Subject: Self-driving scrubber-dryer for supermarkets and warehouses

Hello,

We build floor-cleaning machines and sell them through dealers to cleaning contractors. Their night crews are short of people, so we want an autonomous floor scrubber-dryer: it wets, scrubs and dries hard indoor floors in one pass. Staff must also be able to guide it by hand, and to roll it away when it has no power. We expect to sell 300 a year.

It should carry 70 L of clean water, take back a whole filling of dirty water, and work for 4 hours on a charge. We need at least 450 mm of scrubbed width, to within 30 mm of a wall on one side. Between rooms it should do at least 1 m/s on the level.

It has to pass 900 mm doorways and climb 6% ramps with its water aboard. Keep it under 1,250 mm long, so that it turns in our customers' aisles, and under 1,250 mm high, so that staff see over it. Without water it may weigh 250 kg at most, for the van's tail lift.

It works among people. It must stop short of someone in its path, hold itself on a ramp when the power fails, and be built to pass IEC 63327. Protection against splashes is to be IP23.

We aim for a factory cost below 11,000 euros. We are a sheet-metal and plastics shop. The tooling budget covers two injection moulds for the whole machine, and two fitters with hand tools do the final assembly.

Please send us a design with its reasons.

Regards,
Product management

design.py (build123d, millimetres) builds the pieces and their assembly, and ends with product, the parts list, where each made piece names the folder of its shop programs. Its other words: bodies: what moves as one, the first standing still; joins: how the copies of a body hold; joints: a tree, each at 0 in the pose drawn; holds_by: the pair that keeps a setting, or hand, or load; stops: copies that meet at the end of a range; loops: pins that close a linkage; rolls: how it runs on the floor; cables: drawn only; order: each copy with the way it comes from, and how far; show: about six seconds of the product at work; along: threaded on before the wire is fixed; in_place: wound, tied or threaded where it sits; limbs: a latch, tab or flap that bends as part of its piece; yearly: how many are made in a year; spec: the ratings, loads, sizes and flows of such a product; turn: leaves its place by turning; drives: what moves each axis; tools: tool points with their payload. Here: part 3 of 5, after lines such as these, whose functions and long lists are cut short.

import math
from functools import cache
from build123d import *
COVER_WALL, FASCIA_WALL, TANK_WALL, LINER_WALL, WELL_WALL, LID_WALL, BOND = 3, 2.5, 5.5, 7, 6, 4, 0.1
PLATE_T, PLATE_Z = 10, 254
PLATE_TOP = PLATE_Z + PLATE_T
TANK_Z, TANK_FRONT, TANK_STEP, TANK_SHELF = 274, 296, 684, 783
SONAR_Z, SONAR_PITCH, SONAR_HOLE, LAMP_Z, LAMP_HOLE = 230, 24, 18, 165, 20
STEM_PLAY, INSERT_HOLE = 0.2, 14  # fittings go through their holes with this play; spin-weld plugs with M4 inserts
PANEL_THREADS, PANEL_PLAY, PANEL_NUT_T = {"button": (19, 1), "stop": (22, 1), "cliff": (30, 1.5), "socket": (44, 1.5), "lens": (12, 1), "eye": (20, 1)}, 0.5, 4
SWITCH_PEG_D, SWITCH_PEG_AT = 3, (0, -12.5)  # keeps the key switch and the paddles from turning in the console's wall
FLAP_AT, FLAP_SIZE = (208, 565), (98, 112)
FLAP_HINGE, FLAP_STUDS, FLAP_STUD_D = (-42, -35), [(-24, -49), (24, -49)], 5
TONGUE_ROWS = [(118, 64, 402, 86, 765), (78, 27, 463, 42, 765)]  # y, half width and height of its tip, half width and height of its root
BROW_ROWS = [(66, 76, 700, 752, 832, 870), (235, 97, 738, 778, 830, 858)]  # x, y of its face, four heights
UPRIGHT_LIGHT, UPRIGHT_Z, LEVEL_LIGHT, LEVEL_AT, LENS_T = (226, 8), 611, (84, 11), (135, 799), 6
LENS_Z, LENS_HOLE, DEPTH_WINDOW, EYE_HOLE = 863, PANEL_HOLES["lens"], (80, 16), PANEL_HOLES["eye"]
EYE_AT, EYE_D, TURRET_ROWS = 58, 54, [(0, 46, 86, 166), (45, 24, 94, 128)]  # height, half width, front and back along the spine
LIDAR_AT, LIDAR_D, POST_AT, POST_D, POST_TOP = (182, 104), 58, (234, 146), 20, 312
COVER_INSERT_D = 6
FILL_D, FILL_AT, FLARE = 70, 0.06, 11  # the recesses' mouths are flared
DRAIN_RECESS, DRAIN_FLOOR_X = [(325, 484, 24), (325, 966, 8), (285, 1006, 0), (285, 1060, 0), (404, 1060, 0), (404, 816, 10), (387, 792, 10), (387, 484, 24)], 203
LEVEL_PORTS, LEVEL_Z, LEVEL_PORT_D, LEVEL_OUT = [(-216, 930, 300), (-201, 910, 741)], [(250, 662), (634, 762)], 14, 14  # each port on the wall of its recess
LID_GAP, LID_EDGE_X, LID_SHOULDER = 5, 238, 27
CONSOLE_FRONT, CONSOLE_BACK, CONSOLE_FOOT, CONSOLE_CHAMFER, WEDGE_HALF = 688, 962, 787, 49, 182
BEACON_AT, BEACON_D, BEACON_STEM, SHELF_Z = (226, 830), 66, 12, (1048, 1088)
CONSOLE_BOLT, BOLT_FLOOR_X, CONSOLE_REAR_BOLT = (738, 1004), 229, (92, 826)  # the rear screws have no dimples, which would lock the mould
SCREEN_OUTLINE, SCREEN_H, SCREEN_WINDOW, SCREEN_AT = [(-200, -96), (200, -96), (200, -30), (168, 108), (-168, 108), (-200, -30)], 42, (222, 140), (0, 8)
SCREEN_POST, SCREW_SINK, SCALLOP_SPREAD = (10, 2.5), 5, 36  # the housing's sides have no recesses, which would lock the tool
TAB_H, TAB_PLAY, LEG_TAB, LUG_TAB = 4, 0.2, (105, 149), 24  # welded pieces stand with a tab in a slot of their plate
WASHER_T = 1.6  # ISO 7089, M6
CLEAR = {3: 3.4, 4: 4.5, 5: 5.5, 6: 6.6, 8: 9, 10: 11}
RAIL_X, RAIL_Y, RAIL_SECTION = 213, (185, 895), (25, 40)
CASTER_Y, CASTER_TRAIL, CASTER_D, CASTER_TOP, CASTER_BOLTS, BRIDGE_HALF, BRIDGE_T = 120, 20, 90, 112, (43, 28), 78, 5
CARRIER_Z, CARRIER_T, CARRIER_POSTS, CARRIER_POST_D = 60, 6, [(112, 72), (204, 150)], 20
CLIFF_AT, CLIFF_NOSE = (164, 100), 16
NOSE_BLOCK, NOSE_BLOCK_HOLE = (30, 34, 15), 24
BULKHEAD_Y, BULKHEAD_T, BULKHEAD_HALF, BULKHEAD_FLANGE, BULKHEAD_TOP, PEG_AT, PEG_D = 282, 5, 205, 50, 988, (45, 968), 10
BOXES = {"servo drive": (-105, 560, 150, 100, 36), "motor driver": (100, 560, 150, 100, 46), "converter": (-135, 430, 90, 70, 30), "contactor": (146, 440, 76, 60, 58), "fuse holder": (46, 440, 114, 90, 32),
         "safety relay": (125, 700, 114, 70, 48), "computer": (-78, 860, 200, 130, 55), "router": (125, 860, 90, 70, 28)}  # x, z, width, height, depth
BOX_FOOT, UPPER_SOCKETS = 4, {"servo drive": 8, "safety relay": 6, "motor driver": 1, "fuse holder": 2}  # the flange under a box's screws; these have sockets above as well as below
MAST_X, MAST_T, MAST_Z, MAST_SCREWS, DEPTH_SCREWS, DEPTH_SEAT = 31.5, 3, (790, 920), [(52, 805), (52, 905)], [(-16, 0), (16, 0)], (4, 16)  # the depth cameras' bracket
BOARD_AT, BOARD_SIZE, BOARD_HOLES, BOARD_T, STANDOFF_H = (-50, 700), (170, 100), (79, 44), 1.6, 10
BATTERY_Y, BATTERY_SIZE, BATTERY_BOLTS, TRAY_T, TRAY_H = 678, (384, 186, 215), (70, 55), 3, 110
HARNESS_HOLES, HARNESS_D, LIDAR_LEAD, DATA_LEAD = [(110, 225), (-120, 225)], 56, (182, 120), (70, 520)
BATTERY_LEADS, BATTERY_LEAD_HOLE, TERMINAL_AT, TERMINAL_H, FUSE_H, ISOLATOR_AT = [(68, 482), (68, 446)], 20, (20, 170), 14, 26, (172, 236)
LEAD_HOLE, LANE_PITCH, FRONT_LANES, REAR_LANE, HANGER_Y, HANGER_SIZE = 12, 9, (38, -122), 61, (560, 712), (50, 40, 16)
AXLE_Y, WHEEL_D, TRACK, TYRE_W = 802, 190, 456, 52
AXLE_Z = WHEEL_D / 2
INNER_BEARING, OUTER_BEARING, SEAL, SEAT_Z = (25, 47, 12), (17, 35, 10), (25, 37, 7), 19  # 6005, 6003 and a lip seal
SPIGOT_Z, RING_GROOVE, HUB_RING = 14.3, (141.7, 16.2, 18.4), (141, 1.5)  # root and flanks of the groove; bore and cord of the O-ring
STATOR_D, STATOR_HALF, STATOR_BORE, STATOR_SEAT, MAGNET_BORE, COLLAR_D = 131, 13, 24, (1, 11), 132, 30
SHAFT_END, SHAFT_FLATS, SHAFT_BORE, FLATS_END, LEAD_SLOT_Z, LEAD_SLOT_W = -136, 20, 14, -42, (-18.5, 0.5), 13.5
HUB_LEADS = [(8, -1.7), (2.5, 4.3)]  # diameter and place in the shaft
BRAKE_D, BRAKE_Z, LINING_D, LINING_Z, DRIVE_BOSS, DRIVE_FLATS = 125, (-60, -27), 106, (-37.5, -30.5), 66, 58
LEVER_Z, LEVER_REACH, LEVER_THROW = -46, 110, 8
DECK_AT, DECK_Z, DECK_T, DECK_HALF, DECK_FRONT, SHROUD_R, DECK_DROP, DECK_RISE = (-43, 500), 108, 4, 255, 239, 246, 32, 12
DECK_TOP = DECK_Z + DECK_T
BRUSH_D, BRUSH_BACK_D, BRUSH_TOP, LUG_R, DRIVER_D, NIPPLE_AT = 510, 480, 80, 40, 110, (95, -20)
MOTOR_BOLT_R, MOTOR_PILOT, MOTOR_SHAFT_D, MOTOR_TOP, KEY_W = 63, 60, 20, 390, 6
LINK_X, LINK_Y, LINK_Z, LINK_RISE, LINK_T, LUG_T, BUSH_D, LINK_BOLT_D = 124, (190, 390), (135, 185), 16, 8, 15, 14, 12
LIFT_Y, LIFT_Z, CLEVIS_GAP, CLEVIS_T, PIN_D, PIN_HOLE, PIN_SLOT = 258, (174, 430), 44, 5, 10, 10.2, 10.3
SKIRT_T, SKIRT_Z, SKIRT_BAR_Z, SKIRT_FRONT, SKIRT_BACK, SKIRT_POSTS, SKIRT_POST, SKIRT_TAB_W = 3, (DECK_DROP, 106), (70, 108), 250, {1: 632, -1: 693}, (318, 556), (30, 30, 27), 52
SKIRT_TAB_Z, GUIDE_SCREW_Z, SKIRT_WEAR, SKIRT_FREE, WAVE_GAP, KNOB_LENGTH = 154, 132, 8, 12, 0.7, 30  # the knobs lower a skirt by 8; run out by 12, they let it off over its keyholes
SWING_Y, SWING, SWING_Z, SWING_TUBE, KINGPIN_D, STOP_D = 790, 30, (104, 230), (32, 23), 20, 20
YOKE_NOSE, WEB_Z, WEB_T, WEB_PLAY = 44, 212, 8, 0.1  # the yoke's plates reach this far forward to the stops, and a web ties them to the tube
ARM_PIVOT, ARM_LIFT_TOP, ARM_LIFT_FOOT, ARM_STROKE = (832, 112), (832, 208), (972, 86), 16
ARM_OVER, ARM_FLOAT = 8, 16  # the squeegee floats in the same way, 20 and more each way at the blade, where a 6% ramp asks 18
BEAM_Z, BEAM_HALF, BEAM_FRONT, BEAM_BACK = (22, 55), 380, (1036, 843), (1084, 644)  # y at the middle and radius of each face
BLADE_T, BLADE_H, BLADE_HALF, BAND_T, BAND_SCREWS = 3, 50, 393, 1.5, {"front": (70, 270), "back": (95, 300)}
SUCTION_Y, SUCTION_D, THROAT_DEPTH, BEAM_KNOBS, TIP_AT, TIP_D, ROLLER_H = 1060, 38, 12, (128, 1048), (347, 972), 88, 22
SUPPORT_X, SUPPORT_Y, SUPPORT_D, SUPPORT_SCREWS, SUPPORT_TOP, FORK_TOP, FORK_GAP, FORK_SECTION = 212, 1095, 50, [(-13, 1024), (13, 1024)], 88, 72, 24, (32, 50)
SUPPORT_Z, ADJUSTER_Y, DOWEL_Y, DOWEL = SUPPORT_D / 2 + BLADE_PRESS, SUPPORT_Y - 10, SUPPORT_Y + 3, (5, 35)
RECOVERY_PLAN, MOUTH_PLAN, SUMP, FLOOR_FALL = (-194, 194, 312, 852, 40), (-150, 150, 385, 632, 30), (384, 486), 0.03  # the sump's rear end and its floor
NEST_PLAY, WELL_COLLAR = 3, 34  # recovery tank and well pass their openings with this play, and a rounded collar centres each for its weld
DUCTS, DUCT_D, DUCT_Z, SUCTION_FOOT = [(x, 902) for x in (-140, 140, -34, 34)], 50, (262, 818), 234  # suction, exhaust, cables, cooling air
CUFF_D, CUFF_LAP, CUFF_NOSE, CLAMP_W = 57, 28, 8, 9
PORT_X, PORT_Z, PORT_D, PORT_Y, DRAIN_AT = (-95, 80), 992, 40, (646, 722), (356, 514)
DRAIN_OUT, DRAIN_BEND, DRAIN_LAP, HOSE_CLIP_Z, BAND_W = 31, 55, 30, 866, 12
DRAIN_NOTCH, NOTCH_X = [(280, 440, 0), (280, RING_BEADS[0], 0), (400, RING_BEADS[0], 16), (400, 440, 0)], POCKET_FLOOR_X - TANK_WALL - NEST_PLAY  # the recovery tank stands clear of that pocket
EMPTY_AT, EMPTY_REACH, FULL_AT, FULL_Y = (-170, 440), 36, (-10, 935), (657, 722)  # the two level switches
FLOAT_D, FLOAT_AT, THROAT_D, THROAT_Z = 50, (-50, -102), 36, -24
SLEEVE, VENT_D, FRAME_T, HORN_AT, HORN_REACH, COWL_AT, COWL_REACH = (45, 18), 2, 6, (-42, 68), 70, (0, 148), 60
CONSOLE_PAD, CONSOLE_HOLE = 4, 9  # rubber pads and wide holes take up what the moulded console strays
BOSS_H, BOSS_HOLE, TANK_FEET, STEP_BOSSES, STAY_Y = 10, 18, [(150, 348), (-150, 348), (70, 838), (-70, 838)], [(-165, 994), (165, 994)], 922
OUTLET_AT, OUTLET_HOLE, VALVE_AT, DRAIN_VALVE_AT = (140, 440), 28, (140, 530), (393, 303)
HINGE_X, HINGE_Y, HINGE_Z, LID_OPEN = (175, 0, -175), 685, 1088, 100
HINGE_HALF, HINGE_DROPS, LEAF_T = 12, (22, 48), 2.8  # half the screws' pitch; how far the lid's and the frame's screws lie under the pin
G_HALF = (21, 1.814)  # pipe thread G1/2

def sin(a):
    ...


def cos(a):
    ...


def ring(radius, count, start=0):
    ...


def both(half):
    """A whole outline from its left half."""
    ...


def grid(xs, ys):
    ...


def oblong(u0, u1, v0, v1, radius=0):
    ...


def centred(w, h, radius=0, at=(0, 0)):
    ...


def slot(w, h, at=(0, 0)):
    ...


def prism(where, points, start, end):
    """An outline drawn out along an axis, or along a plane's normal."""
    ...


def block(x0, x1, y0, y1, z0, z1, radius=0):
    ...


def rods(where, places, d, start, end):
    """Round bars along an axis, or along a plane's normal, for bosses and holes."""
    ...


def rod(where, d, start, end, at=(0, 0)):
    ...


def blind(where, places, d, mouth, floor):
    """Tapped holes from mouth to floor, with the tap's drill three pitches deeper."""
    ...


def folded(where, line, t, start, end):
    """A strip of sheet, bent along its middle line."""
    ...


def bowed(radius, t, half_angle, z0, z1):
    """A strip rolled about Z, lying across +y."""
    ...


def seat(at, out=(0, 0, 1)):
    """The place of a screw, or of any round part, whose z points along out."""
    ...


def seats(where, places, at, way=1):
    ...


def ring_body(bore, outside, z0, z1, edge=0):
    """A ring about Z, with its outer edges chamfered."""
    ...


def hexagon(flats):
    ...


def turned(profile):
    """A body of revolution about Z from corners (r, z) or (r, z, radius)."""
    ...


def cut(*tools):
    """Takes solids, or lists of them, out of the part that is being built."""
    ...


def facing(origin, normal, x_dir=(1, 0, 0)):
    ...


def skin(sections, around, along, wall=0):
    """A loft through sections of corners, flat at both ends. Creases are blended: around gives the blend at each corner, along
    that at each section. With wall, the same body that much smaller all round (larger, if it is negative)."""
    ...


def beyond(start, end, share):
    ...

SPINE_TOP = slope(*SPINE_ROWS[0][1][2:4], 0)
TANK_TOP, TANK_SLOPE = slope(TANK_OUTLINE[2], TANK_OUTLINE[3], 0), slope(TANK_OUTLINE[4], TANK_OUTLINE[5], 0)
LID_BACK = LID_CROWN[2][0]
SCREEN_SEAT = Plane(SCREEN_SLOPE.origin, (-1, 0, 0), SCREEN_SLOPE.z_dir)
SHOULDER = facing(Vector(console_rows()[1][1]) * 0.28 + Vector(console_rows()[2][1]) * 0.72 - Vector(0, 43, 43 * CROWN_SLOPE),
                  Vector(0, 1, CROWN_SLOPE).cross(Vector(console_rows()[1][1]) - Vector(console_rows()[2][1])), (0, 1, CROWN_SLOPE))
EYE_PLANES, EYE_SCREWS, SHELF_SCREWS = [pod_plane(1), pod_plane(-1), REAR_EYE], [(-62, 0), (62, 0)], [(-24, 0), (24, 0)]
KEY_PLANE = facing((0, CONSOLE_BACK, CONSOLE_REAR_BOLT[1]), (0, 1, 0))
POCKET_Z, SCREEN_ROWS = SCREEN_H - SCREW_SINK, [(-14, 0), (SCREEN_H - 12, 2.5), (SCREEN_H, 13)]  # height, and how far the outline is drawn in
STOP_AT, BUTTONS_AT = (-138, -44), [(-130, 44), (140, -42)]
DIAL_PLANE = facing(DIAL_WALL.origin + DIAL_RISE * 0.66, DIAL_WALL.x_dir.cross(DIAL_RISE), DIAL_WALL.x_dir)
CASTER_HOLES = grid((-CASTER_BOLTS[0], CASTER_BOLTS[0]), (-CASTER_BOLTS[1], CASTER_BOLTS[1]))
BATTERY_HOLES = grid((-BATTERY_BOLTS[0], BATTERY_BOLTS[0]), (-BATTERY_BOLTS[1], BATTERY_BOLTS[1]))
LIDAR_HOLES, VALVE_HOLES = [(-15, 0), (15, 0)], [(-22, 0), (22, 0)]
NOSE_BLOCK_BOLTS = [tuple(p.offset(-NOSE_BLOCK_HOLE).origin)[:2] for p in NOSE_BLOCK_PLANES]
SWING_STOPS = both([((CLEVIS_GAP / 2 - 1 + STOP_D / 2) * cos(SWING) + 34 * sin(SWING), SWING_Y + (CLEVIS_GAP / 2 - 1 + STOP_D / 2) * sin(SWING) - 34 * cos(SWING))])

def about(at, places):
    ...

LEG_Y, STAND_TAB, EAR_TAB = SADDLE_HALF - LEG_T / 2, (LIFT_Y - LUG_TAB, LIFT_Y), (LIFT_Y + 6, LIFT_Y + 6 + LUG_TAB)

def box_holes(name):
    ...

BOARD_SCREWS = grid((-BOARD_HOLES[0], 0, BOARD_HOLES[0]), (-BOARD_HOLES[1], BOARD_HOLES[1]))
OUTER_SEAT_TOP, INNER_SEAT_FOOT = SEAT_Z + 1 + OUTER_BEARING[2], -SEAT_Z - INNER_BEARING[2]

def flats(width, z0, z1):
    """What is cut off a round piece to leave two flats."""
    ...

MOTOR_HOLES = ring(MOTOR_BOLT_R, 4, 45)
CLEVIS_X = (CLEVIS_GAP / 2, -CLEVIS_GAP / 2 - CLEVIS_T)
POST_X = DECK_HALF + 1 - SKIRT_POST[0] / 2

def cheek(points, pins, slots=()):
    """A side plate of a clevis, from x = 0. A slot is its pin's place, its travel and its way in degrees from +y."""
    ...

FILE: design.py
# ---------------------------------------------------------------- squeegee
CARRIER_TOP = BEAM_Z[1] + CLEVIS_T
FRONT_CENTRE, BACK_CENTRE = BEAM_FRONT[0] - BEAM_FRONT[1], BEAM_BACK[0] - BEAM_BACK[1]
BAND_Z = (BEAM_Z[0] + BLADE_H) / 2


def make_kingpin():
    r, foot = KINGPIN_D / 2 - 0.02, SWING_Z[0] - 2.3
    with BuildPart() as pin:
        add(turned([(0, foot), (r - 1, foot), (r, foot + 1), (r, SWING_Z[1] + 2), (20, SWING_Z[1] + 2), (20, PLATE_Z), (KINGPIN_D / 2, PLATE_Z), (KINGPIN_D / 2, PLATE_Z + TAB_H), (0, PLATE_Z + TAB_H)]))
        cut(blind("Z", [(0, 0)], 8, foot, foot + 18))
    return pin.part


def make_swing_tube():
    with BuildPart() as tube:
        add(ring_body(SWING_TUBE[1], SWING_TUBE[0], *SWING_Z, 0.5))
    return tube.part


def make_yoke_plate():
    y = SWING_Y
    return cheek([(y - 12, SWING_Z[0] + 10, 4), (y + 24, ARM_PIVOT[1] - 16, 8), (y + 58, ARM_PIVOT[1] - 16, 14), (y + 58, SWING_Z[1] - 4, 14), (y - YOKE_NOSE, SWING_Z[1] - 4, 4), (y - YOKE_NOSE, SWING_Z[1] - 30, 4), (y - 12, SWING_Z[1] - 56, 10)],
                 [ARM_PIVOT, ARM_LIFT_TOP])


def make_yoke_web():
    """Stands between the yoke's plates where they strike the stops."""
    r = SWING_TUBE[0] / 2
    with BuildPart() as web:
        add(block(WEB_PLAY - r, r - WEB_PLAY, -YOKE_NOSE, -12, 0, WEB_T))
        cut(rod("Z", 2 * (r + WEB_PLAY), 0, WEB_T))
    return web.part


def make_arm_plate():
    y, z = ARM_PIVOT
    return cheek([(y - 16, z - 17, 14), (955, CARRIER_TOP, 0), (1020, CARRIER_TOP, 0), (1020, CARRIER_TOP + 10, 4), (ARM_LIFT_FOOT[0] + 12, ARM_LIFT_FOOT[1] + 16, 12), (y - 16, z + 18, 14)], [ARM_PIVOT],
                 [(ARM_LIFT_FOOT, ARM_FLOAT, math.degrees(math.atan2(ARM_LIFT_FOOT[1] - ARM_LIFT_TOP[1], ARM_LIFT_FOOT[0] - ARM_LIFT_TOP[0])))])


def make_carrier_plate():
    """Its slots open to the rear, so that the beam pulls free if it snags."""
    x, y = BEAM_KNOBS
    with BuildPart() as plate:
        add(prism("Z", both([(44, 950, 6), (52, 990, 20), (x + 20, y - 22, 8), (x + 20, y + 14, 4), (34, y + 20, 4), (26, SUCTION_Y - 30, 16)]), BEAM_Z[1], CARRIER_TOP))
        cut([prism("Z", slot(CLEAR[6], 60, (s * x, y + 30 - CLEAR[6] / 2)), 0, 100) for s in (1, -1)])
    return plate.part


def band_planes(face, out=0):
    """Where the band screws meet a face of the beam."""
    (y, radius), way = (BEAM_FRONT, -1) if face == "front" else (BEAM_BACK, 1)
    normals = [Vector(x, math.sqrt(radius ** 2 - x ** 2), 0) / radius for half in BAND_SCREWS[face] for x in (half, -half)]
    return [facing(Vector(0, y - radius, BAND_Z) + n * (radius + way * out), n * way) for n in normals]


def beam_plan():
    with BuildSketch() as plan:
        with Locations((0, BACK_CENTRE)):
            Circle(BEAM_BACK[1])
        with Locations((0, FRONT_CENTRE)):
            Circle(BEAM_FRONT[1], mode=Mode.SUBTRACT)
        with Locations((0, SUCTION_Y)):
            Rectangle(2 * BEAM_HALF, 400, mode=Mode.INTERSECT)
    return plan.face()


SUPPORT_HOLES = [(s * (SUPPORT_X + u), y) for s in (1, -1) for u, y in SUPPORT_SCREWS]
THROAT = slot(130, 26, (0, SUCTION_Y - 2))


def make_beam():
    plan = beam_plan()
    with BuildPart() as beam:
        add(Solid.extrude(Pos(0, 0, BEAM_Z[0]) * plan, (0, 0, BEAM_Z[1] - BEAM_Z[0])))
        cut(prism("Z", THROAT, 0, BEAM_Z[0] + THROAT_DEPTH), rod("Z", SUCTION_D, 0, 100, (0, SUCTION_Y)))
        cut(blind("Z", both([BEAM_KNOBS]), 6, BEAM_Z[1], BEAM_Z[1] - 18), blind("Z", both([TIP_AT]), 8, BEAM_Z[1], BEAM_Z[1] - 16), blind("Z", SUPPORT_HOLES, 5, BEAM_Z[1], BEAM_Z[1] - 12))
        cut(*(blind(p, [(0, 0)], 5, 1, -10) for face in BAND_SCREWS for p in band_planes(face)))
    return beam.part


def bow(face, out, t, half, z0, z1):
    """A blade or band that lies out from a face of the beam."""
    y, radius = BEAM_FRONT if face == "front" else BEAM_BACK
    inside = radius - out - t if face == "front" else radius + out
    with BuildPart() as strip:
        add(Pos(0, y - radius) * bowed(inside, t, math.degrees(math.asin(half / inside)), z0, z1))
        cut([rod(p, CLEAR[5], -1, t + 1) for p in band_planes(face, out)])
    return strip.part


def make_front_blade():
    """Notched at its foot, to let the water in."""
    blade = bow("front", 0, BLADE_T, BLADE_HALF - 3, 0, BLADE_H)
    with BuildPart() as notched:
        add(blade)
        cut([Pos(0, FRONT_CENTRE) * block(-3, 3, 800, 900, 0, 6).rotate(Axis.Z, a) for a in (-20, -12, -4, 4, 12, 20)])
    return notched.part


def make_rear_blade():
    return bow("back", 0, BLADE_T, BLADE_HALF, 0, BLADE_H)


def make_front_band():
    return bow("front", BLADE_T, BAND_T, BEAM_HALF - 4, BEAM_Z[0], BEAM_Z[1] - 1)


def make_rear_band():
    return bow("back", BLADE_T, BAND_T, BEAM_HALF, BEAM_Z[0], BEAM_Z[1] - 1)


SUPPORT_STEP_Y = 1044


def make_support_bracket():
    t, z = SKIRT_T, BEAM_Z[1] + SKIRT_T / 2
    with BuildPart() as bracket:
        add(folded("X", [(1010, z), (SUPPORT_STEP_Y, z), (SUPPORT_STEP_Y, SUPPORT_TOP + t / 2), (SUPPORT_Y + 12, SUPPORT_TOP + t / 2)], t, -22, 22))
        cut(rods("Z", SUPPORT_SCREWS, CLEAR[5], 0, 70), rod("Z", CLEAR[6], 70, 100, (0, ADJUSTER_Y)), rod("Z", DOWEL[0] + 0.3, 70, 100, (0, DOWEL_Y)))
    return bracket.part


FORK_ROOF = SUPPORT_Z + SUPPORT_D / 2 + 3


def make_support_fork():
    """It runs up and down on its knob's thread; a dowel through the bracket keeps it straight."""
    w, h = FORK_SECTION
    with BuildPart() as fork:
        add(block(-w / 2, w / 2, SUPPORT_Y - 20, SUPPORT_Y + 10, FORK_TOP - h, FORK_TOP))
        cut(block(-FORK_GAP / 2, FORK_GAP / 2, 1000, 1200, 0, FORK_ROOF), rod("X", PIN_HOLE, -w, w, (SUPPORT_Y, SUPPORT_Z)))
        cut(rod("Z", 6, FORK_ROOF, FORK_TOP, (0, ADJUSTER_Y)), rod("Z", DOWEL[0], FORK_ROOF, FORK_TOP, (0, DOWEL_Y)))
    return fork.part


def make_support_wheel():
    half = FORK_GAP / 2 - 0.5
    with BuildPart() as wheel:
        add(turned([(5.1, -half), (SUPPORT_D / 2, -half, 6), (SUPPORT_D / 2, half, 6), (5.1, half)]))
    return wheel.part


# ---------------------------------------------------------------- water and air
FRAME_Y = TANK_STEP + BOSS_H
BLOWER_HOLES = grid((-32, 32), (-22, 22))
BASKET_SIZE, BASKET_Z, BASKET_SEAT = (130, 150, 60), 895, TANK_STEP - LINER_WALL - NEST_PLAY


def pipe(d, wall, z0, z1):
    with BuildPart() as tube:
        add(ring_body(d - 2 * wall, d, z0, z1))
    return tube.part


def make_duct():
    return pipe(DUCT_D, 3, *DUCT_Z)


def make_suction_duct():
    return pipe(DUCT_D, 3, SUCTION_FOOT, DUCT_Z[1])


def make_port_pipe():
    return pipe(PORT_D, 2, *PORT_Y)


def make_drain_pipe():
    return pipe(32, 2, NOTCH_X - LINER_WALL - 2, DRAIN_FLOOR_X + DRAIN_OUT - DRAIN_BEND)


HINGE_BOLTS = [(x + u, HINGE_Z - HINGE_DROPS[1]) for x in HINGE_X for u in (-HINGE_HALF, HINGE_HALF)]


def make_console_frame():
    """Carries the blower and the console, and the lid's hinges on three tabs."""
    t, x, y = FRAME_T, BOLT_FLOOR_X - LID_WALL - CONSOLE_PAD - FRAME_T / 2, FRAME_Y + FRAME_T / 2
    with BuildPart() as frame:
        add(folded("Z", [(-x, CONSOLE_BOLT[0] + 14), (-x, y), (x, y), (x, CONSOLE_BOLT[0] + 14)], t, PORT_Z - 32, PORT_Z + 32))
        add([prism("Y", oblong(at - 21, at + 21, PORT_Z, HINGE_Z - HINGE_DROPS[1] + 10, 5), FRAME_Y, FRAME_Y + t) for at in HINGE_X])
        cut(rods("Y", STEP_BOSSES, CLEAR[8], 0, 720), rods("Y", [(x, PORT_Z) for x in PORT_X], PORT_D + 1, 0, 720), rods("Y", [*about((PORT_X[1], PORT_Z), BLOWER_HOLES), *HINGE_BOLTS], CLEAR[5], 0, 720))
        cut(rod("X", 6, -300, 300, CONSOLE_BOLT))
    return frame.part


def make_console_stay():
    t, z, y = FRAME_T, TANK_SHELF + BOSS_H + FRAME_T / 2, CONSOLE_BACK - LID_WALL - CONSOLE_PAD - FRAME_T / 2
    with BuildPart() as stay:
        add(folded("X", [(STAY_Y - 14, z), (y, z), (y, CONSOLE_REAR_BOLT[1] + 12)], t, -15, 15))
        cut(rod("Z", CLEAR[8], 0, 800, (0, STAY_Y)), rod("Y", 6, 900, 1000, (0, CONSOLE_REAR_BOLT[1])))
    return stay.part


def make_basket():
    """A slotted tray that hangs on the suction pipe."""
    (w, length, h), t, back = BASKET_SIZE, 1, BASKET_SEAT - 0.8
    with BuildPart() as basket:
        add(folded("X", [(back - length, BASKET_Z + h), (back - length, BASKET_Z), (back, BASKET_Z), (back, PORT_Z + 27)], t, -w / 2 + 4, w / 2 - 4))
        add(folded("Y", [(-w / 2, BASKET_Z + h), (-w / 2, BASKET_Z), (w / 2, BASKET_Z), (w / 2, BASKET_Z + h)], t, back - length + 4, back - 4))
        cut([prism("Z", slot(4, 50, (x, back - y)), BASKET_Z - 1, BASKET_Z + 1) for x, y in grid(range(-48, 49, 12), (45, 105))], rod("Y", PORT_D + 6, back - 2, back + 2, (0, PORT_Z)))
    return basket.part


def make_fill_cap():
    """A rubber bung. Its vent lets air in as the water runs out."""
    r = FILL_D / 2
    with BuildPart() as cap:
        add(turned([(0, 4), (r + 9, 4, 2), (r + 9, 0), (r + 0.8, 0), (r + 0.8, -9), (r - 1, -14), (r - 4, -14), (r - 4, 0), (0, 0)]))
        add(prism("X", [(-26, 3), (-18, 12, 3), (18, 12, 3), (26, 3)], -2.5, 2.5))
        cut(rod("Z", VENT_D, 0, 4, (r / 2, 0)))
    return cap.part


# ---------------------------------------------------------------- small mouldings
BROW_SLANT = (BROW_ROWS[1][1] - BROW_ROWS[0][1]) / (BROW_ROWS[1][0] - BROW_ROWS[0][0])
LEVEL_Y = BROW_ROWS[0][1] + 2 + BROW_SLANT * (LEVEL_AT[0] - BROW_ROWS[0][0])
LIGHT_PLANES = [facing((0, TONGUE_ROWS[1][0], UPRIGHT_Z), (0, -1, 0), (0, 0, 1)), *(facing((s * LEVEL_AT[0], LEVEL_Y, LEVEL_AT[1]), (s * BROW_SLANT, -1, 0)) for s in (1, -1))]


def diffuser(length, width):
    with BuildPart() as lens:
        add(prism("Z", slot(length - 1, width - 0.2), 1 - LENS_T, 1))
    return lens.part


def make_upright_lens():
    return diffuser(*UPRIGHT_LIGHT)


def make_level_lens():
    return diffuser(*LEVEL_LIGHT)


def make_turret():
    """The hood behind the panoramic camera; y runs up the spine."""
    rows = [[(x, y, h) for x, y, _ in oblong(-half, half, y0, y1)] for h, half, y0, y1 in TURRET_ROWS]
    with BuildPart() as turret:
        add(skin(rows, [8] * 4, [0, 5]))
        cut(skin([beyond(*rows, -0.2), rows[1]], [8] * 4, [0, 5], 2.5))
    return turret.part


def make_beacon_shelf():
    x, y = BEACON_AT
    with BuildPart() as shelf:
        add(prism("Z", [(x - 30, y - 38), (x + 37, y - 38, 18), (x + 37, y + 38, 18), (x - 30, y + 38)], *SHELF_Z))
        chamfer(shelf.edges().group_by(Axis.Z)[0], 3)
        split(bisect_by=SHOULDER.offset(0.1), keep=Keep.TOP)
        cut(rods(SHOULDER, SHELF_SCREWS, 3.2, 0, 12), rod("Z", BEACON_STEM, *SHELF_Z, BEACON_AT))
    return shelf.part


def make_screen_post():
    """A spacer under a screw's scallop."""
    return pipe(*SCREEN_POST, 0, POCKET_Z - COVER_WALL)


def make_charge_flap():
    """It folds down about a thin web. Its foot stays on the surround by two barbed studs."""
    face, r, under = centred(*FLAP_SIZE, 14), FLAP_STUD_D / 2, -COVER_WALL - 0.3
    stud = turned([(0, 1), (r + 0.1, 1), (r + 0.1, under), (r + 0.5, under - 0.4), (r - 1, under - 4), (0, under - 4)])
    with BuildPart() as flap:
        add([prism("Z", face, 1.5, 5), prism("Z", face, 0, 5) & block(-60, 60, -60, FLAP_HINGE[0], 0, 5)])
        add([turned([(15.5, 1.5), (18.6, 1.5), (18.6, -4), (17.5, -7), (15.5, -7)]), *(Pos(*at) * stud for at in FLAP_STUDS)])
        cut(block(-60, 60, *FLAP_HINGE, 0, 3.5), prism("Z", slot(26, 16, (0, FLAP_SIZE[1] / 2)), 0, 6))
    return flap.part


# ---------------------------------------------------------------- standard parts: a screw's head bears on z = 0
def shank(d, length):
    return [(d / 2, 0), (d / 2, 0.4 - length), (d / 2 - 0.4, -length), (0, -length)]


def socket_head(profile, flats, top, depth):
    with BuildPart() as screw:
        add(turned(profile))
        cut(prism("Z", hexagon(flats), top - depth, top))
    return screw.part


@cache
def cap_screw(d, length):
    r = {3: 2.75, 4: 3.5, 5: 4.25, 6: 5, 8: 6.5}[d]
    return socket_head([(0, d), (r - 0.4, d), (r, d - 0.4), (r, 0), *shank(d, length)], {3: 2.5, 4: 3, 5: 4, 6: 5, 8: 6}[d], d, 0.55 * d)


@cache
def button_screw(d, length):
    r, h = {3: 2.85, 4: 3.8, 5: 4.75, 6: 5.25, 8: 7}[d], 0.55 * d
    return socket_head([(0, h), (0.45 * r, h), (0.85 * r, 0.5 * h), (r, 0.15 * h), (r, 0), *shank(d, length)], {3: 2, 4: 2.5, 5: 3, 6: 4, 8: 5}[d], h, 0.6 * h)


def tapping_screw(length):
    return socket_head([(0, 3.4), (2.6, 3.4), (4, 2), (4, 0), (2.1, 0), (2.1, 3.4 - length), (0.4, -length), (0, -length)], 2.5, 3.4, 2)


def shoulder_screw(d, length, thread, reach):
    """ISO 7379; the shoulder bears on z = 0."""
    r = 0.5 * d + 3
    return socket_head([(0, length + 7), (r - 0.6, length + 7), (r, length + 6.4), (r, length), (d / 2 - 0.02, length), (d / 2 - 0.02, 0), *shank(thread, reach)], d / 2, length + 7, 4)


def guide_screw():
    """DIN 923, M5 x 4; the shoulder bears on z = 0."""
    with BuildPart() as screw:
        add(turned([(0, 6.7), (5.5, 6.7, 0.6), (5.5, 4), (3.5, 4), (3.5, 0), *shank(5, 7)]))
        cut(block(-6, 6, -0.6, 0.6, 5.4, 7))
    return screw.part


def nut(d, flats, h):
    with BuildPart() as body:
        add(prism("Z", hexagon(flats), 0, h))
        cut(rod("Z", d, 0, h))
    return body.part


def lock_nut(d):
    flats, h, top = {5: (8, 4.7, 6.2), 6: (10, 5.2, 7), 8: (13, 6.8, 9.2)}[d]
    return nut(d, flats, h).fuse(turned([(d / 2, h), (0.47 * flats, h), (0.4 * flats, top), (d / 2, top)]))


def countersunk_screw(length):
    """M4; the top of its head lies on z = 0."""
    return socket_head([(0, 0), (4.48, 0), (2, -2.48), *shank(4, length)[1:]], 2.5, 0, 1.5)


def panel_nut(kind):
    d = PANEL_THREADS[kind][0]
    return nut(d, d + 4 + d // 10, PANEL_NUT_T)


def cover_insert():
    """Its flange lies on the cover, so the screw draws it home."""
    r = COVER_INSERT_D / 2 + 0.02
    return turned([(2, -3), (r, -3), (r, 0), (6, 0), (6, 1), (3.5, 1), (3.5, 3), (2, 3)])


def e_clip():
    with BuildPart() as clip:
        add(ring_body(8, 16, 0, 1))
        cut(prism("Z", [(0, -3.3), (4, -3.3), (9, -5), (9, 5), (4, 3.3), (0, 3.3)], 0, 1))
    return clip.part


def star_knob(length):
    with BuildPart() as knob:
        add(turned([(0, 21), (15, 21), (17, 19), (17, 11), (7, 9), (7, 0), *shank(6, length)]))
        cut(rods("Z", ring(19.5, 6), 11, 5, 25))
    return knob.part


def hex_standoff():
    with BuildPart() as standoff:
        add([prism("Z", hexagon(5.5), 0, STANDOFF_H), rod("Z", 3, -6, 0)])
        cut(rod("Z", 3, STANDOFF_H - 7, STANDOFF_H))
    return standoff.part


# ---------------------------------------------------------------- bought units, by their outsides
def unit(solids, holes=()):
    with BuildPart() as body:
        add(solids)
        if holes:
            cut(*holes)
    return body.part


def caster_plate():
    return unit([prism("Z", centred(112, 84, 8), CASTER_TOP - 4, CASTER_TOP), rod("Z", 62, CASTER_TOP - 10, CASTER_TOP - 4), rod("Z", 14, 96, CASTER_TOP - 4)], [rods("Z", CASTER_HOLES, CLEAR[8], 0, CASTER_TOP)])


def caster_fork():
    y, z = -CASTER_TRAIL, CASTER_D / 2
    return unit([rod("Z", 62, 93, CASTER_TOP - 10.1), prism("X", [(-28, 94), (y - 14, z - 12, 10), (y + 14, z - 12, 10), (28, 94)], -3.5, 3.5), rod("X", 12, -25, 25, (y, z)), *(rod("X", 22, s * 24, s * 26, (y, z)) for s in (1, -1))],
                [rod("Z", 14.1, 95.9, CASTER_TOP)])


def caster_wheel():
    r = CASTER_D / 2
    return turned([(6.05, -9.8), (r - 12, -9.8), (r - 12, -10), (r, -10, 8), (r, 10, 8), (r - 12, 10), (r - 12, 9.8), (6.05, 9.8)])


def actuator_case(length, eye, d):
    """A screw actuator with its motor alongside; the case's eye is at the origin, the rod's at z = -length."""
    r, nose = d / 2, 48 - length
    return unit([rod("X", 22, -eye / 2, eye / 2), block(2 - eye / 2, eye / 2 - 2, -11, 11, -22, 0), rod("Z", d, nose, -22), rod("Z", d - 1, -118, -46, (0, -d - 1)), block(-r - 1, r + 1, -3 * r - 2, r + 1, -50, -20, 8)],
                [rod("X", PIN_HOLE, -30, 30), rod("Z", 20.1, nose, -70)])


def actuator_rod(length, retract):
    half = CLEVIS_GAP / 2 - 0.2
    return unit([rod("Z", 20, 6 - length, -70 - retract), rod("X", 22, -half, half, (0, -length))], [rod("X", PIN_HOLE, -30, 30, (0, -length))])


def brush_motor():
    body = turned([(0, DECK_Z), (MOTOR_PILOT / 2, DECK_Z), (MOTOR_PILOT / 2, DECK_TOP), (75, DECK_TOP), (75, DECK_TOP + 16), (60, DECK_TOP + 20), (60, 195), (55, 200), (55, MOTOR_TOP - 30), (57, MOTOR_TOP - 30), (57, MOTOR_TOP - 4),
                   (53, MOTOR_TOP), (0, MOTOR_TOP)])
    return unit([body], [rods("Z", MOTOR_HOLES, 8, DECK_TOP, DECK_TOP + 15), rod("Z", 25.1, DECK_Z, 150.1), rod("Z", 35.1, 120, 140.1)])


def brush_shaft():
    r, key = MOTOR_SHAFT_D / 2 - 0.02, KEY_W / 2 - 0.03
    return unit([turned([(0, BRUSH_TOP + 0.5), (r - 0.5, BRUSH_TOP + 0.5), (r, BRUSH_TOP + 1), (r, DECK_Z - 2), (12.5, DECK_Z - 2), (12.5, 120.1), (17.5, 120.1), (17.5, 140), (12.5, 140), (12.5, 150), (0, 150)]),
                 block(6, r + 2.5, -key, key, BRUSH_TOP + 2, DECK_Z - 3)], [rod("Z", 8, 0, BRUSH_TOP + 20)])


def brake():
    """Spring-applied, with two friction faces and an air gap that its maker sets. It sits on the shaft's flats, between their shoulder and the axle clamp."""
    (z0, z1), r, mouth, room = BRAKE_Z, BRAKE_D / 2, DRIVE_BOSS / 2 + 2, (LINING_Z[0] - 0.1, LINING_Z[1] + 0.1)
    body = turned([(0, z0), (r - 1, z0), (r, z0 + 1), (r, z1 - 1), (r - 1, z1), (mouth, z1), (mouth, room[1]), (LINING_D / 2 + 1, room[1]), (LINING_D / 2 + 1, room[0]), (mouth, room[0]), (mouth, FLATS_END), (0, FLATS_END)])
    return unit([body, rod("Y", 6, -r - 6, r + 6, (0, LEVER_Z))], [rod("Z", INNER_BEARING[0] + 0.06, z0, z1).cut(*flats(SHAFT_FLATS + 0.06, z0, z1))])


def brake_lining():
    """The brake's disc floats on the flats of the inner cover."""
    return unit([rod("Z", LINING_D, *LINING_Z)], [rod("Z", DRIVE_BOSS + 0.2, *LINING_Z).cut(*flats(DRIVE_FLATS + 0.2, *LINING_Z))])


def brake_lever():
    """The hand release. Pushed inboard, it opens the brake and latches, so that a dead robot can be rolled."""
    r, z0, z1 = BRAKE_D / 2 + 1.5, LEVER_Z - 5, LEVER_Z + 5
    yoke = ring_body(2 * r, 2 * r + 8, z0, z1) & block(-7, 100, -100, 100, z0, z1)
    return unit([yoke, rod("X", 8, r + 1, LEVER_REACH, (0, LEVER_Z)), rod("X", 14, LEVER_REACH - 24, LEVER_REACH, (0, LEVER_Z))], [rod("Y", 6.1, -100, 100, (0, LEVER_Z))])


def wave_spring():
    """Preloads both bearings and takes up what the hub's lengths stray."""
    return ring_body(OUTER_BEARING[0] + 0.3, 22, SEAT_Z, SEAT_Z + 1)


def slot_bush():
    """Keeps the leads off the slot's edges."""
    length, middle = LEAD_SLOT_Z[1] - LEAD_SLOT_Z[0], (0, sum(LEAD_SLOT_Z) / 2)
    outside, inside = (prism("Y", slot(LEAD_SLOT_W + more, length + more, middle), SHAFT_BORE / 2 - 1, COLLAR_D / 2) for more in (0.1, -1.5))
    return unit([outside], [inside])


def shaft_grommet():
    r = SHAFT_BORE / 2
    return unit([turned([(0, SHAFT_END), (r + 0.42, SHAFT_END), (r + 0.42, SHAFT_END + 7), (r - 0.2, SHAFT_END + 10), (0, SHAFT_END + 10)])], [rod("Z", d, SHAFT_END, SHAFT_END + 10, (u, 0)) for d, u in HUB_LEADS])


def grommet(hole, bore, depth, rim=2):
    """A rubber bush, 3% over its hole; its flange lies on z = 0."""
    r = round(hole * 0.515, 1)
    return turned([(bore / 2, -depth), (r, -depth), (r, 0), (hole / 2 + rim, 0), (hole / 2 + rim, 2), (bore / 2, 2)])


def nozzle():
    return unit([rod("Z", 12, -14, 0), prism("Z", hexagon(17), 0, 6), rod("Z", 11, 6, 26)], [rod("Z", 7, -14, 26)])


def battery():
    (w, d, h), terminals = BATTERY_SIZE, both([TERMINAL_AT])
    return unit([block(-w / 2, w / 2, -d / 2, d / 2, 0, h, 8), *rods("Y", terminals, 20, -d / 2 - TERMINAL_H, 0), block(-60, 60, -12, 12, h, h + 8, 4)],
                [rods("Z", BATTERY_HOLES, 8, 0, 14), rods("Y", terminals[:1], 8, -d / 2 - TERMINAL_H, -d / 2)])


def terminal_fuse():
    return unit([prism("Z", centred(20, 20, 3), 0, FUSE_H), rod("Z", 8, -12, 0)])


def isolator():
    """Its body stands on the base plate, z = 0; its key hangs under it, in reach through the arch."""
    return unit([prism("Z", centred(44, 44, 6), 0, 42), rod("Z", PANEL_THREADS["stop"][0], -PLATE_T - 8, 0), block(-3, 3, -10, 10, -PLATE_T - 30, -PLATE_T - 8)])


def socket_places(name):
    """Along the lower side, then along the upper."""
    _, _, w, h, _ = BOXES[name]
    row = range(12 - w // 2, w // 2 - 9, 18)
    return [(x, way * (h / 2 + 8)) for way, places in ((-1, row), (1, row[:UPPER_SOCKETS.get(name, 0)])) for x in places]


def electronics_box(name):
    """Its back lies on z = 0, and its keyed sockets face the front."""
    _, _, w, h, d = BOXES[name]
    fins = [block(x - 2, x + 2, -h, h, d - 7, d) for x in range(20 - w // 2, w // 2 - 18, 8)] if w > 100 else []
    sockets = [prism("Z", centred(16, 16, 0, at), 6, 22) for at in socket_places(name)]
    return unit([block(-w / 2, w / 2, -h / 2, h / 2, 0, d, 4), *sockets], [fins, rods("Z", box_holes(name), CLEAR[4], 0, d), rods("Z", box_holes(name), 12, BOX_FOOT, d)])


def make_controller_board():
    with BuildPart() as board:
        add(prism("Z", centred(*BOARD_SIZE), 0, BOARD_T))
        cut(rods("Z", BOARD_SCREWS, 3.2, 0, BOARD_T))
    return board.part


def lidar():
    r = LIDAR_D / 2
    return unit([turned([(0, 0), (r, 0), (r, 20), (r - 1, 21), (r - 2, 42), (r - 4, 44), (0, 44)])], [rods("Z", LIDAR_HOLES, 4, 0, 8)])


def sonar_pair():
    """Sender and receiver stand in rings in an oval bezel."""
    places = [(-SONAR_PITCH / 2, 0), (SONAR_PITCH / 2, 0)]
    return unit([prism("Z", slot(2 * SONAR_PITCH + 2, SONAR_PITCH + 2), 0.1, 2), *rods("Z", places, SONAR_HOLE - STEM_PLAY, -16, 1), *rods("Z", places, 20, 1, 3)], [rods("Z", places, 16, 1.2, 3)])


def stemmed(face, d, depth=16):
    """A fitting whose stem goes through a wall."""
    return unit([face, rod("Z", d, -depth, 1)])


def pegged(face, depth):
    """A 19 mm panel switch with its locating peg."""
    return unit([stemmed(face, PANEL_THREADS["button"][0], depth), rod("Z", SWITCH_PEG_D, -3, 1, SWITCH_PEG_AT)])


def dome(d, h, edge):
    return turned([(0, 0.1), (d / 2, 0.1), (d / 2, h, edge), (0, h)])


def eye_camera():
    return stemmed(turned([(0, 0.1), (EYE_D / 2, 0.1), (EYE_D / 2, 24, 2), (13, 25), (9, 29), (0, 30)]), PANEL_THREADS["eye"][0])


def beacon():
    r = BEACON_D / 2
    return stemmed(turned([(0, 0.1), (r + 2, 0.1), (r + 2, 6, 1), (r, 6), (r, 36, 3), (0, 36)]), BEACON_STEM - STEM_PLAY, 14)


def speed_dial():
    return stemmed(turned([(0, 0.2), (9, 0.2), (9, 5), (13, 5), (13, 24, 2), (0, 24)]), PANEL_THREADS["lens"][0])


def stop_button():
    return stemmed(turned([(0, 0.1), (15, 0.1), (15, 6), (10, 6), (10, 14), (20, 14), (20, 24, 6), (0, 26)]), PANEL_THREADS["stop"][0], 30)


def touchscreen():
    w, h = SCREEN_WINDOW
    return unit([prism("Z", centred(w + 8, h + 8, 8, SCREEN_AT), SCREEN_H, SCREEN_H + 1.5), prism("Z", centred(w - 1, h - 1, 6, SCREEN_AT), SCREEN_H - 22, SCREEN_H + 1)])


def charge_socket():
    d = PANEL_THREADS["socket"][0]
    return unit([rod("Z", d + 8, 0.1, 1.4), rod("Z", d, -26, 1)], [rod("Z", 36.2, -12, 2), rods("Z", [(-8, 0), (8, 0)], 8, -22, 0)])

def cliff_sensor():
    d = PANEL_THREADS["cliff"][0]
    return unit([rod("Z", d, -CLIFF_NOSE, 30), rod("Z", d + 6, CARRIER_T, CARRIER_T + 3)])


def depth_camera():
    (w, h), (face, back) = DEPTH_WINDOW, DEPTH_SEAT
    return unit([prism("Z", slot(w + 4, h + 7), -back, -face)], [[Pos(x, 0) * ring_body(8, 11, -face - 0.5, 0) for x in (-24, 0, 24)], rods("Z", DEPTH_SCREWS, 3, -back, 7 - back)])


def pod_camera():
    return unit([prism("Z", centred(146, 40, 7), 0.1, 5), rod("Z", 19.6, -18, 1)], [rods("Z", EYE_SCREWS, CLEAR[4], 0, 5), rods("Z", EYE_SCREWS, 9, 2, 5), prism("Z", slot(88, 26), 4, 5), rod("Z", 13, 3, 5)])


def blower():
    """A bypass blower: its motor's own fan draws cooling air in by the spigot on the cowl, and lets it out by slots at the motor's foot."""
    body = turned([(0, 10), (30, 10), (30, 32), (62, 36), (66, 42), (66, 92), (44, 100), (44, 170), (38, 176), (0, 176)])
    working = [rod("Z", SLEEVE[0], 0, SLEEVE[1]), rod("Z", PORT_D + 1, 0, 60), rod("X", 36, -HORN_REACH, -10, HORN_AT), block(-18, 0, -50, 0, 50, 70)]
    cooling = [ring_body(60, 82, 104, 168), rod("Y", 36, -COWL_REACH, -28, COWL_AT), [block(35, 50, -7, 7, 104, 116).rotate(Axis.Z, a) for a in range(0, 360, 45)]]
    return unit([block(-40, 40, -30, 30, 0, 10, 6), body, rod("X", 40, -HORN_REACH, 0, HORN_AT), rod("Y", 40, -COWL_REACH, 0, COWL_AT)], [rods("Z", BLOWER_HOLES, 5, 0, 10), *working, *cooling])


def weld_boss(thread, d=BOSS_HOLE, through=False):
    """A spin-weld fitting: its collar stands on the wall, z = 0."""
    return unit([rod("Z", d + 18 - 6 * through, 0, BOSS_H), rod("Z", d, -12, 0)], [rod("Z", thread, -12 if through else -8, BOSS_H)])


def strainer():
    """Tap and filter bowl, with a G1/2 spigot."""
    return unit([turned([(0, 10), (10.5, 10), (10.5, 0), (15, 0), (15, -20), (24, -24), (24, -66), (18, -76), (0, -76)]), rod("Y", 12, 0, 44, (0, -32)), block(-34, 0, -4, 4, -20, -13)], [rod("Z", 12, -40, 10), rod("Y", 8, 0, 44, (0, -32))])


def solenoid_valve():
    return unit([block(-30, 30, -12, 12, -2, 0), block(-15, 15, -16, 16, -44, -2, 4), rod("Y", 12, -34, 34, (0, -22))], [rods("Z", VALVE_HOLES, CLEAR[4], -2, 0), rod("Y", 8, -34, 34, (0, -22))])


def drain_valve():
    """Shut: its ball lies between the two bores."""
    return unit([rod("Z", 21, -10, 0), prism("Z", hexagon(28), 0, 32), block(-34, 0, 12, 18, 10, 24)], [rod("Z", 14, -10, 9), rod("Z", 14, 25, 32)])


def drain_hose():
    """It leaves its pipe level, so it falls all the way when it is taken out to drain, and is bent up to be stowed.
    The capped end stands up in the recess. Over it 30 mm stay free, where the fingers go under the lid's edge to lift it."""
    upright = turned([(16, DRAIN_BEND), (21, DRAIN_BEND), (21, 308), (25, 308), (25, 338), (21, 338), (21, 398), (26, 398), (26, 454), (28, 454), (28, 460), (0, 462), (0, 446), (16, 446)])
    bend = Solid.revolve(upright.faces().sort_by(Axis.Z)[0], 90, Axis((DRAIN_BEND, 0, DRAIN_BEND), (0, -1, 0)))
    return unit([upright, bend, seat((DRAIN_BEND, 0, 0), (1, 0, 0)) * ring_body(31.4, 42, 0, DRAIN_LAP)])


def band_clamp(d):
    """A spring band on a hose of this diameter; pliers open it by its ears, which stand along Y."""
    return unit([rod("Z", d + 3, 0, BAND_W), *(block(x - 1, x + 1, 0, d / 2 + 10, 0, BAND_W) for x in (-10, 10))], [rod("Z", d - 0.6, 0, BAND_W)])


def worm_clamp(d):
    """Drawn tight on a hose of this diameter; its worm lies along X."""
    return unit([rod("Z", d + 1, 0, CLAMP_W), block(-10, 10, d / 2 - 1, d / 2 + 7, 0, CLAMP_W)], [rod("Z", d - 0.6, 0, CLAMP_W)])


def hose_cuff():
    """The duct ends at z = 0."""
    bore, r = DUCT_D / 2 - 0.4, CUFF_D / 2
    return turned([(bore, -CUFF_LAP), (r, -CUFF_LAP), (r, 2), (DUCT_D / 2 - 2, CUFF_NOSE), (19, CUFF_NOSE), (19, 0), (bore, 0)])


def level_switch(reach):
    """Capacitive, with a G1/2 spigot; it reaches toward -z."""
    return unit([prism("Z", hexagon(27), 0, 10), rod("Z", G_HALF[0], -14, 0), turned([(0, 0), (6, 0), (6, -reach, 5), (0, -reach)])])


def weld_sleeve():
    """Holds the full switch level in the recovery tank's sloping wall."""
    return turned([(G_HALF[0] / 2, 0), (OUTLET_HOLE / 2, 0), (OUTLET_HOLE / 2, FULL_Y[0] - FULL_Y[1]), (8, FULL_Y[0] - FULL_Y[1]), (8, -18), (G_HALF[0] / 2, -18)])


def hose_clip():
    return unit([block(-6, 22, -27, 27, 0, 26), block(20, 31, -17, 17, 0, 26)], [rod("Z", 42, 0, 26), block(-10, 0, -19, 19, 0, 26)])


def level_clip():
    """A hook over the sight hose; its foot stands on y = 0."""
    return unit([prism("Z", [(-13, 0), (6, 0), (12, 7), (12, LEVEL_OUT + 12, 11), (-13, LEVEL_OUT + 12, 11)], 0, 18)], [prism("Z", slot(16.2, 2 * LEVEL_OUT + 16.2), 0, 18)])


def level_tube():
    """It bends in over the waist."""
    foot, head = (Vector(x, y + LEVEL_OUT, z) for x, y, z in LEVEL_PORTS)
    knee, neck, up = Vector(foot.X, foot.Y, 610), head - Vector(0, 0, 14), Vector(0, 0, 1)

    def hose(d, more):
        way = Wire([Edge.make_line(foot - up * more, knee), Edge.make_bezier(knee, knee + up * 50, neck - up * 50, neck), Edge.make_line(neck, head + up * more)])
        return Solid.sweep(Face(Wire.make_circle(d / 2, Plane(foot - up * more))), way)

    def elbows(d):
        return [rod("Y", d, y - 8, y + LEVEL_OUT, (x, z)) for x, y, z in LEVEL_PORTS]

    return unit([hose(16, 8), *elbows(10)], [hose(9, 4), elbows(6)])


def basket_grommet():
    r = PORT_D / 2
    return turned([(r - 0.6, 0), (r + 3.2, 0), (r + 3.2, 1.3), (r + 6, 1.3), (r + 6, 20), (r - 0.6, 20)])


FLOAT_RISE = THROAT_Z - math.sqrt(FLOAT_D ** 2 - THROAT_D ** 2) / 2 - FLOAT_AT[1]


def float_ball():
    return unit([Solid.make_sphere(FLOAT_D / 2, Plane((0, *FLOAT_AT)))])


def float_cage():
    """The air leaves by an upright throat. The ball rises into its mouth and shuts it while the water is still 25 under the port."""
    at, floor = (0, FLOAT_AT[0]), FLOAT_AT[1] - FLOAT_D / 2
    slots = [block(-40, 40, at[1] - 2, at[1] + 2, floor + 4, THROAT_Z - 4).rotate(Axis((*at, 0), (0, 0, 1)), a) for a in range(0, 180, 30)]
    return unit([rod("Y", 50, at[1], 0), rod("Z", FLOAT_D + 12, floor - 3, 26, at)],
                [rod("Y", PORT_D + 1, -30, 0), rod("Y", THROAT_D - 2, at[1], 0), rod("Y", SLEEVE[0], -SLEEVE[1], 0), rod("Z", THROAT_D, THROAT_Z, 22, at), rod("Z", FLOAT_D + 6, floor, THROAT_Z, at), slots])


def edge_seal():
    """A push-on profile round the recovery tank's mouth."""
    x0, x1, y0, y1, r = MOUTH_PLAN
    outer, rim, bore = (block(x0 - more, x1 + more, y0 - more, y1 + more, 900, 1100, r + more) for more in (7, 0, -3))
    return unit([outer & prism(TANK_TOP, centred(900, 900), -LINER_WALL - 2, LID_GAP + 2.3)], [bore, prism(TANK_TOP, centred(900, 900), -LINER_WALL, 0) - rim])


def knuckle_sectors(start, sweep, reach):
    """Where the dogs of the hinge's stop lie, at both ends of its middle knuckle."""
    fan = [(0, 0), *((9 * cos(start + sweep * k / 2), 9 * sin(start + sweep * k / 2)) for k in range(3))]
    return prism("X", fan, -reach, reach)


def lid_leaf():
    """Half of a butt hinge that lies folded in the seam behind the lid; its pin lies along X."""
    y0, y1, places = LID_BACK - HINGE_Y, LID_BACK - HINGE_Y + LEAF_T, [(u, -HINGE_DROPS[0]) for u in (-HINGE_HALF, HINGE_HALF)]
    sinks = [place * turned([(0, 0), (4.5, 0), (2.25, -2.25), (2.25, -4), (0, -4)]) for place in seats("Y", places, y1)]
    knuckle = rod("X", 8, -14, 14) - (block(-20, 20, -5, 5, -5, 5) - block(-9.8, 9.8, -6, 6, -6, 6) - knuckle_sectors(20 + LID_OPEN, 78, 21))
    return unit([block(-20, 20, y0, y1, -40, -5), block(-9.8, 9.8, y0, y1, -6, 0), knuckle], [sinks, rod("X", 4.06, -20, 20)])


def fixed_leaf():
    """It has two tapped bosses, and a hole over each screw of the other leaf."""
    y1, bolts = -(LID_BACK - HINGE_Y) - 0.1, [(u, -HINGE_DROPS[1]) for u in (-HINGE_HALF, HINGE_HALF)]
    ears = [part for a, b in ((-20, -10), (10, 20)) for part in (rod("X", 8, a, b) - knuckle_sectors(20, LID_OPEN + 80, 14.2), block(a, b, y1 - LEAF_T, y1, -6, 0))]
    return unit([block(-20, 20, y1 - LEAF_T, y1, -HINGE_DROPS[1] - 6, -5), *ears, rod("X", 4, -20, 20), *rods("Y", bolts, 11, 1, FRAME_Y - HINGE_Y)],
                [rods("Y", bolts, 5, 0, 20), rods("Y", [(u, -HINGE_DROPS[0]) for u, _ in bolts], 10, 0, 20)])


def suction_elbow():
    return unit([rod("Z", SUCTION_D + 1.2, -16, 0), turned([(0, 0), (22, 0), (22, 64, 18), (0, 64)]), rod("Y", 44, 0, 46, (0, 40))], [rod("Z", 33, -16, 54), rod("Y", 33, 0, 46, (0, 40))])


# ---------------------------------------------------------------- where the copies stand; a fastener's z points the way it comes from
SIDES = (1, -1)
DECK, CASTER = Pos(*DECK_AT), Pos(0, CASTER_Y)
HUBS = [seat((s * TRACK / 2, AXLE_Y, AXLE_Z), (s, 0, 0)) for s in SIDES]
LINK_ENDS = [[(DECK_AT[0] + s * LINK_X, y, z + rise, s) for s in SIDES for z in LINK_Z] for y, rise in zip(LINK_Y, (0, LINK_RISE))]
ARM_LIFT_WAY = (Vector(0, *ARM_LIFT_TOP) - Vector(0, *ARM_LIFT_FOOT)).normalized()
DECK_LIFT_LENGTH, ARM_LIFT_LENGTH = LIFT_Z[1] - LIFT_Z[0], math.dist(ARM_LIFT_TOP, ARM_LIFT_FOOT)
DECK_LIFT, ARM_LIFT = Pos(DECK_AT[0], LIFT_Y, LIFT_Z[1]), Location(facing((0, *ARM_LIFT_TOP), ARM_LIFT_WAY)) * Rot(0, 0, 180)
LONG_PINS = [(DECK_AT[0], LIFT_Y, LIFT_Z[1]), (DECK_AT[0], LIFT_Y, LIFT_Z[0]), (0, *ARM_PIVOT), (0, *ARM_LIFT_FOOT)]
SUPPORTS = [(s * SUPPORT_X, SUPPORT_Y, SUPPORT_Z) for s in SIDES]
CASTER_WHEELS = [(s * 14, CASTER_Y - CASTER_TRAIL, CASTER_D / 2) for s in SIDES]
BOARD = seat((BOARD_AT[0], BULKHEAD_Y - STANDOFF_H, BOARD_AT[1]), (0, -1, 0))
BLOWER = Location(Plane((PORT_X[1], FRAME_Y + FRAME_T, PORT_Z), (-1, 0, 0), (0, 1, 0)))
HINGES = [Pos(x, HINGE_Y, HINGE_Z) for x in HINGE_X]
DRAIN_HOSE = Pos(-DRAIN_FLOOR_X - DRAIN_OUT, *DRAIN_AT)
FULL_SEAT, EMPTY_SEAT = seat((FULL_AT[0], FULL_Y[1], FULL_AT[1]), (0, 1, 0)), seat((*EMPTY_AT, TANK_Z - BOSS_H), (0, 0, -1))
CUFFS = [seat((*DUCTS[0], SUCTION_FOOT), (0, 0, -1)), *(Pos(*DUCTS[k], DUCT_Z[1]) * Rot(0, 0, 180) for k in (0, 1, 3))]
FLOAT_CAGE = Pos(PORT_X[1], BASKET_SEAT, PORT_Z)
ELBOW_TURN = 138
KEY_SEAT, STOP_SEAT = Location(KEY_PLANE), Location(SCREEN_SEAT) * Pos(*STOP_AT, SCREEN_H)
EYE_SEAT = Location(SPINE_TOP) * Pos(0, EYE_AT)
DIAL_SEAT = Location(SCREEN_SEAT) * Location(DIAL_PLANE)
SKIRT_ADJUSTERS = [Pos(DECK_AT[0] + s * (POST_X - 5), y, SKIRT_TAB_Z + SKIRT_T) for s in SIDES for y in SKIRT_POSTS]
SUPPORT_ADJUSTERS = [Pos(s * SUPPORT_X, ADJUSTER_Y, SUPPORT_TOP + SKIRT_T) for s in SIDES]
ISOLATOR, TERMINALS = Pos(*ISOLATOR_AT, PLATE_TOP), [Vector(x, BATTERY_Y - BATTERY_SIZE[1] / 2 - TERMINAL_H, PLATE_TOP + TRAY_T + z) for x, z in both([TERMINAL_AT])]
BUTTON_SEATS = seats(SCREEN_SEAT, BUTTONS_AT, SCREEN_H)
CONSOLE_SEATS = [*(seat((s * BOLT_FLOOR_X, *CONSOLE_BOLT), (s, 0, 0)) for s in SIDES), *seats("Y", both([CONSOLE_REAR_BOLT]), CONSOLE_BACK)]
NOSE_SEATS, OVER_WASHER = seats("Z", NOSE_BLOCK_BOLTS, PLATE_Z - NOSE_BLOCK[2], -1), [Pos(0, 0, WASHER_T)]


def placed(piece, places):
    return [place * piece for place in places]


def within(frames, places):
    return [(Location(frame) if isinstance(frame, Plane) else frame) * place for frame in frames for place in places]


def behind(frame, wall):
    """The seat of a fitting's nut, on the inside of its wall."""
    return within([frame], seats("Z", [(0, 0)], -wall, -1))[0]


def turned_about(at, x, y):
    """A piece on the left and its copy, turned round, on the right."""
    return [Pos(at[0] + s * x, y) * Rot(0, 0, 90 - 90 * s) for s in SIDES]


def pin_seats(middles, grip):
    return [seat((x + grip / 2, y, z), (1, 0, 0)) for x, y, z in middles]


def clip_seats(middles, grip):
    return [pin * Pos(0, 0, -grip - 1.33) * Rot(0, 0, -90) for pin in pin_seats(middles, grip)]


def box_place(name):
    return seat((BOXES[name][0], BULKHEAD_Y, BOXES[name][1]), (0, -1, 0))


PLACES = {
    "Rail": [Pos(s * RAIL_X, 0, PLATE_Z - RAIL_SECTION[1] / 2) for s in SIDES],
    "Hub leg": [p for s in SIDES for p in turned_about((0, 0), 0, AXLE_Y + s * LEG_Y)],
    "Hub saddle": turned_about((0, 0), 0, AXLE_Y),
    "Carrier post": [Pos(*p) for p in both(CARRIER_POSTS)],
    "Swing stop": [Pos(*p) for p in SWING_STOPS],
    "Link hanger": turned_about(DECK_AT, LINK_X, LINK_Y[0]),
    "Lift stand": [Pos(DECK_AT[0] + x, 0) for x in CLEVIS_X],
    "Cable hanger": [Pos(x + s * LANE_PITCH, y, PLATE_Z) for s, front in zip(SIDES, FRONT_LANES) for x, y in zip((front, s * REAR_LANE), HANGER_Y)],
    "Harness grommet": seats("Z", HARNESS_HOLES, PLATE_TOP),
    "Lead grommet": seats("Z", [*both([LIDAR_LEAD]), DATA_LEAD], PLATE_Z, -1),
    "Battery grommet": seats("Z", BATTERY_LEADS, PLATE_TOP),
    "Terminal fuse": [seat(TERMINALS[0], (0, -1, 0))],
    "Isolator nut": [behind(ISOLATOR, PLATE_T)],
    "Hub shaft": HUBS,
    "Stator": HUBS,
    "Rotor ring": HUBS,
    "Brake": HUBS,
    "Brake lining": HUBS,
    "Brake lever": HUBS,
    "Wave spring": HUBS,
    "Cap gasket": HUBS,
    "Encoder": HUBS,
    "Encoder ring": HUBS,
    "Inner bearing cone": within(HUBS, [Pos(0, 0, INNER_SEAT_FOOT)]),
    "Inner bearing race": within(HUBS, [Pos(0, 0, INNER_SEAT_FOOT)]),
    "Outer bearing cone": within(HUBS, [Pos(0, 0, SEAT_Z + 1)]),
    "Outer bearing race": within(HUBS, [Pos(0, 0, SEAT_Z + 1)]),
    "Lip seal": HUBS,
    "Rim": HUBS,
    "Tyre": HUBS,
    "Inner cover": HUBS,
    "Outer cover": HUBS,
    "Hub cap": HUBS,
    "Hub ring": within(HUBS, [Pos(0, 0, way * sum(RING_GROOVE[1:]) / 2) for way in (-1, 1)]),
    "Shaft grommet": HUBS,
    "Slot bush": HUBS,
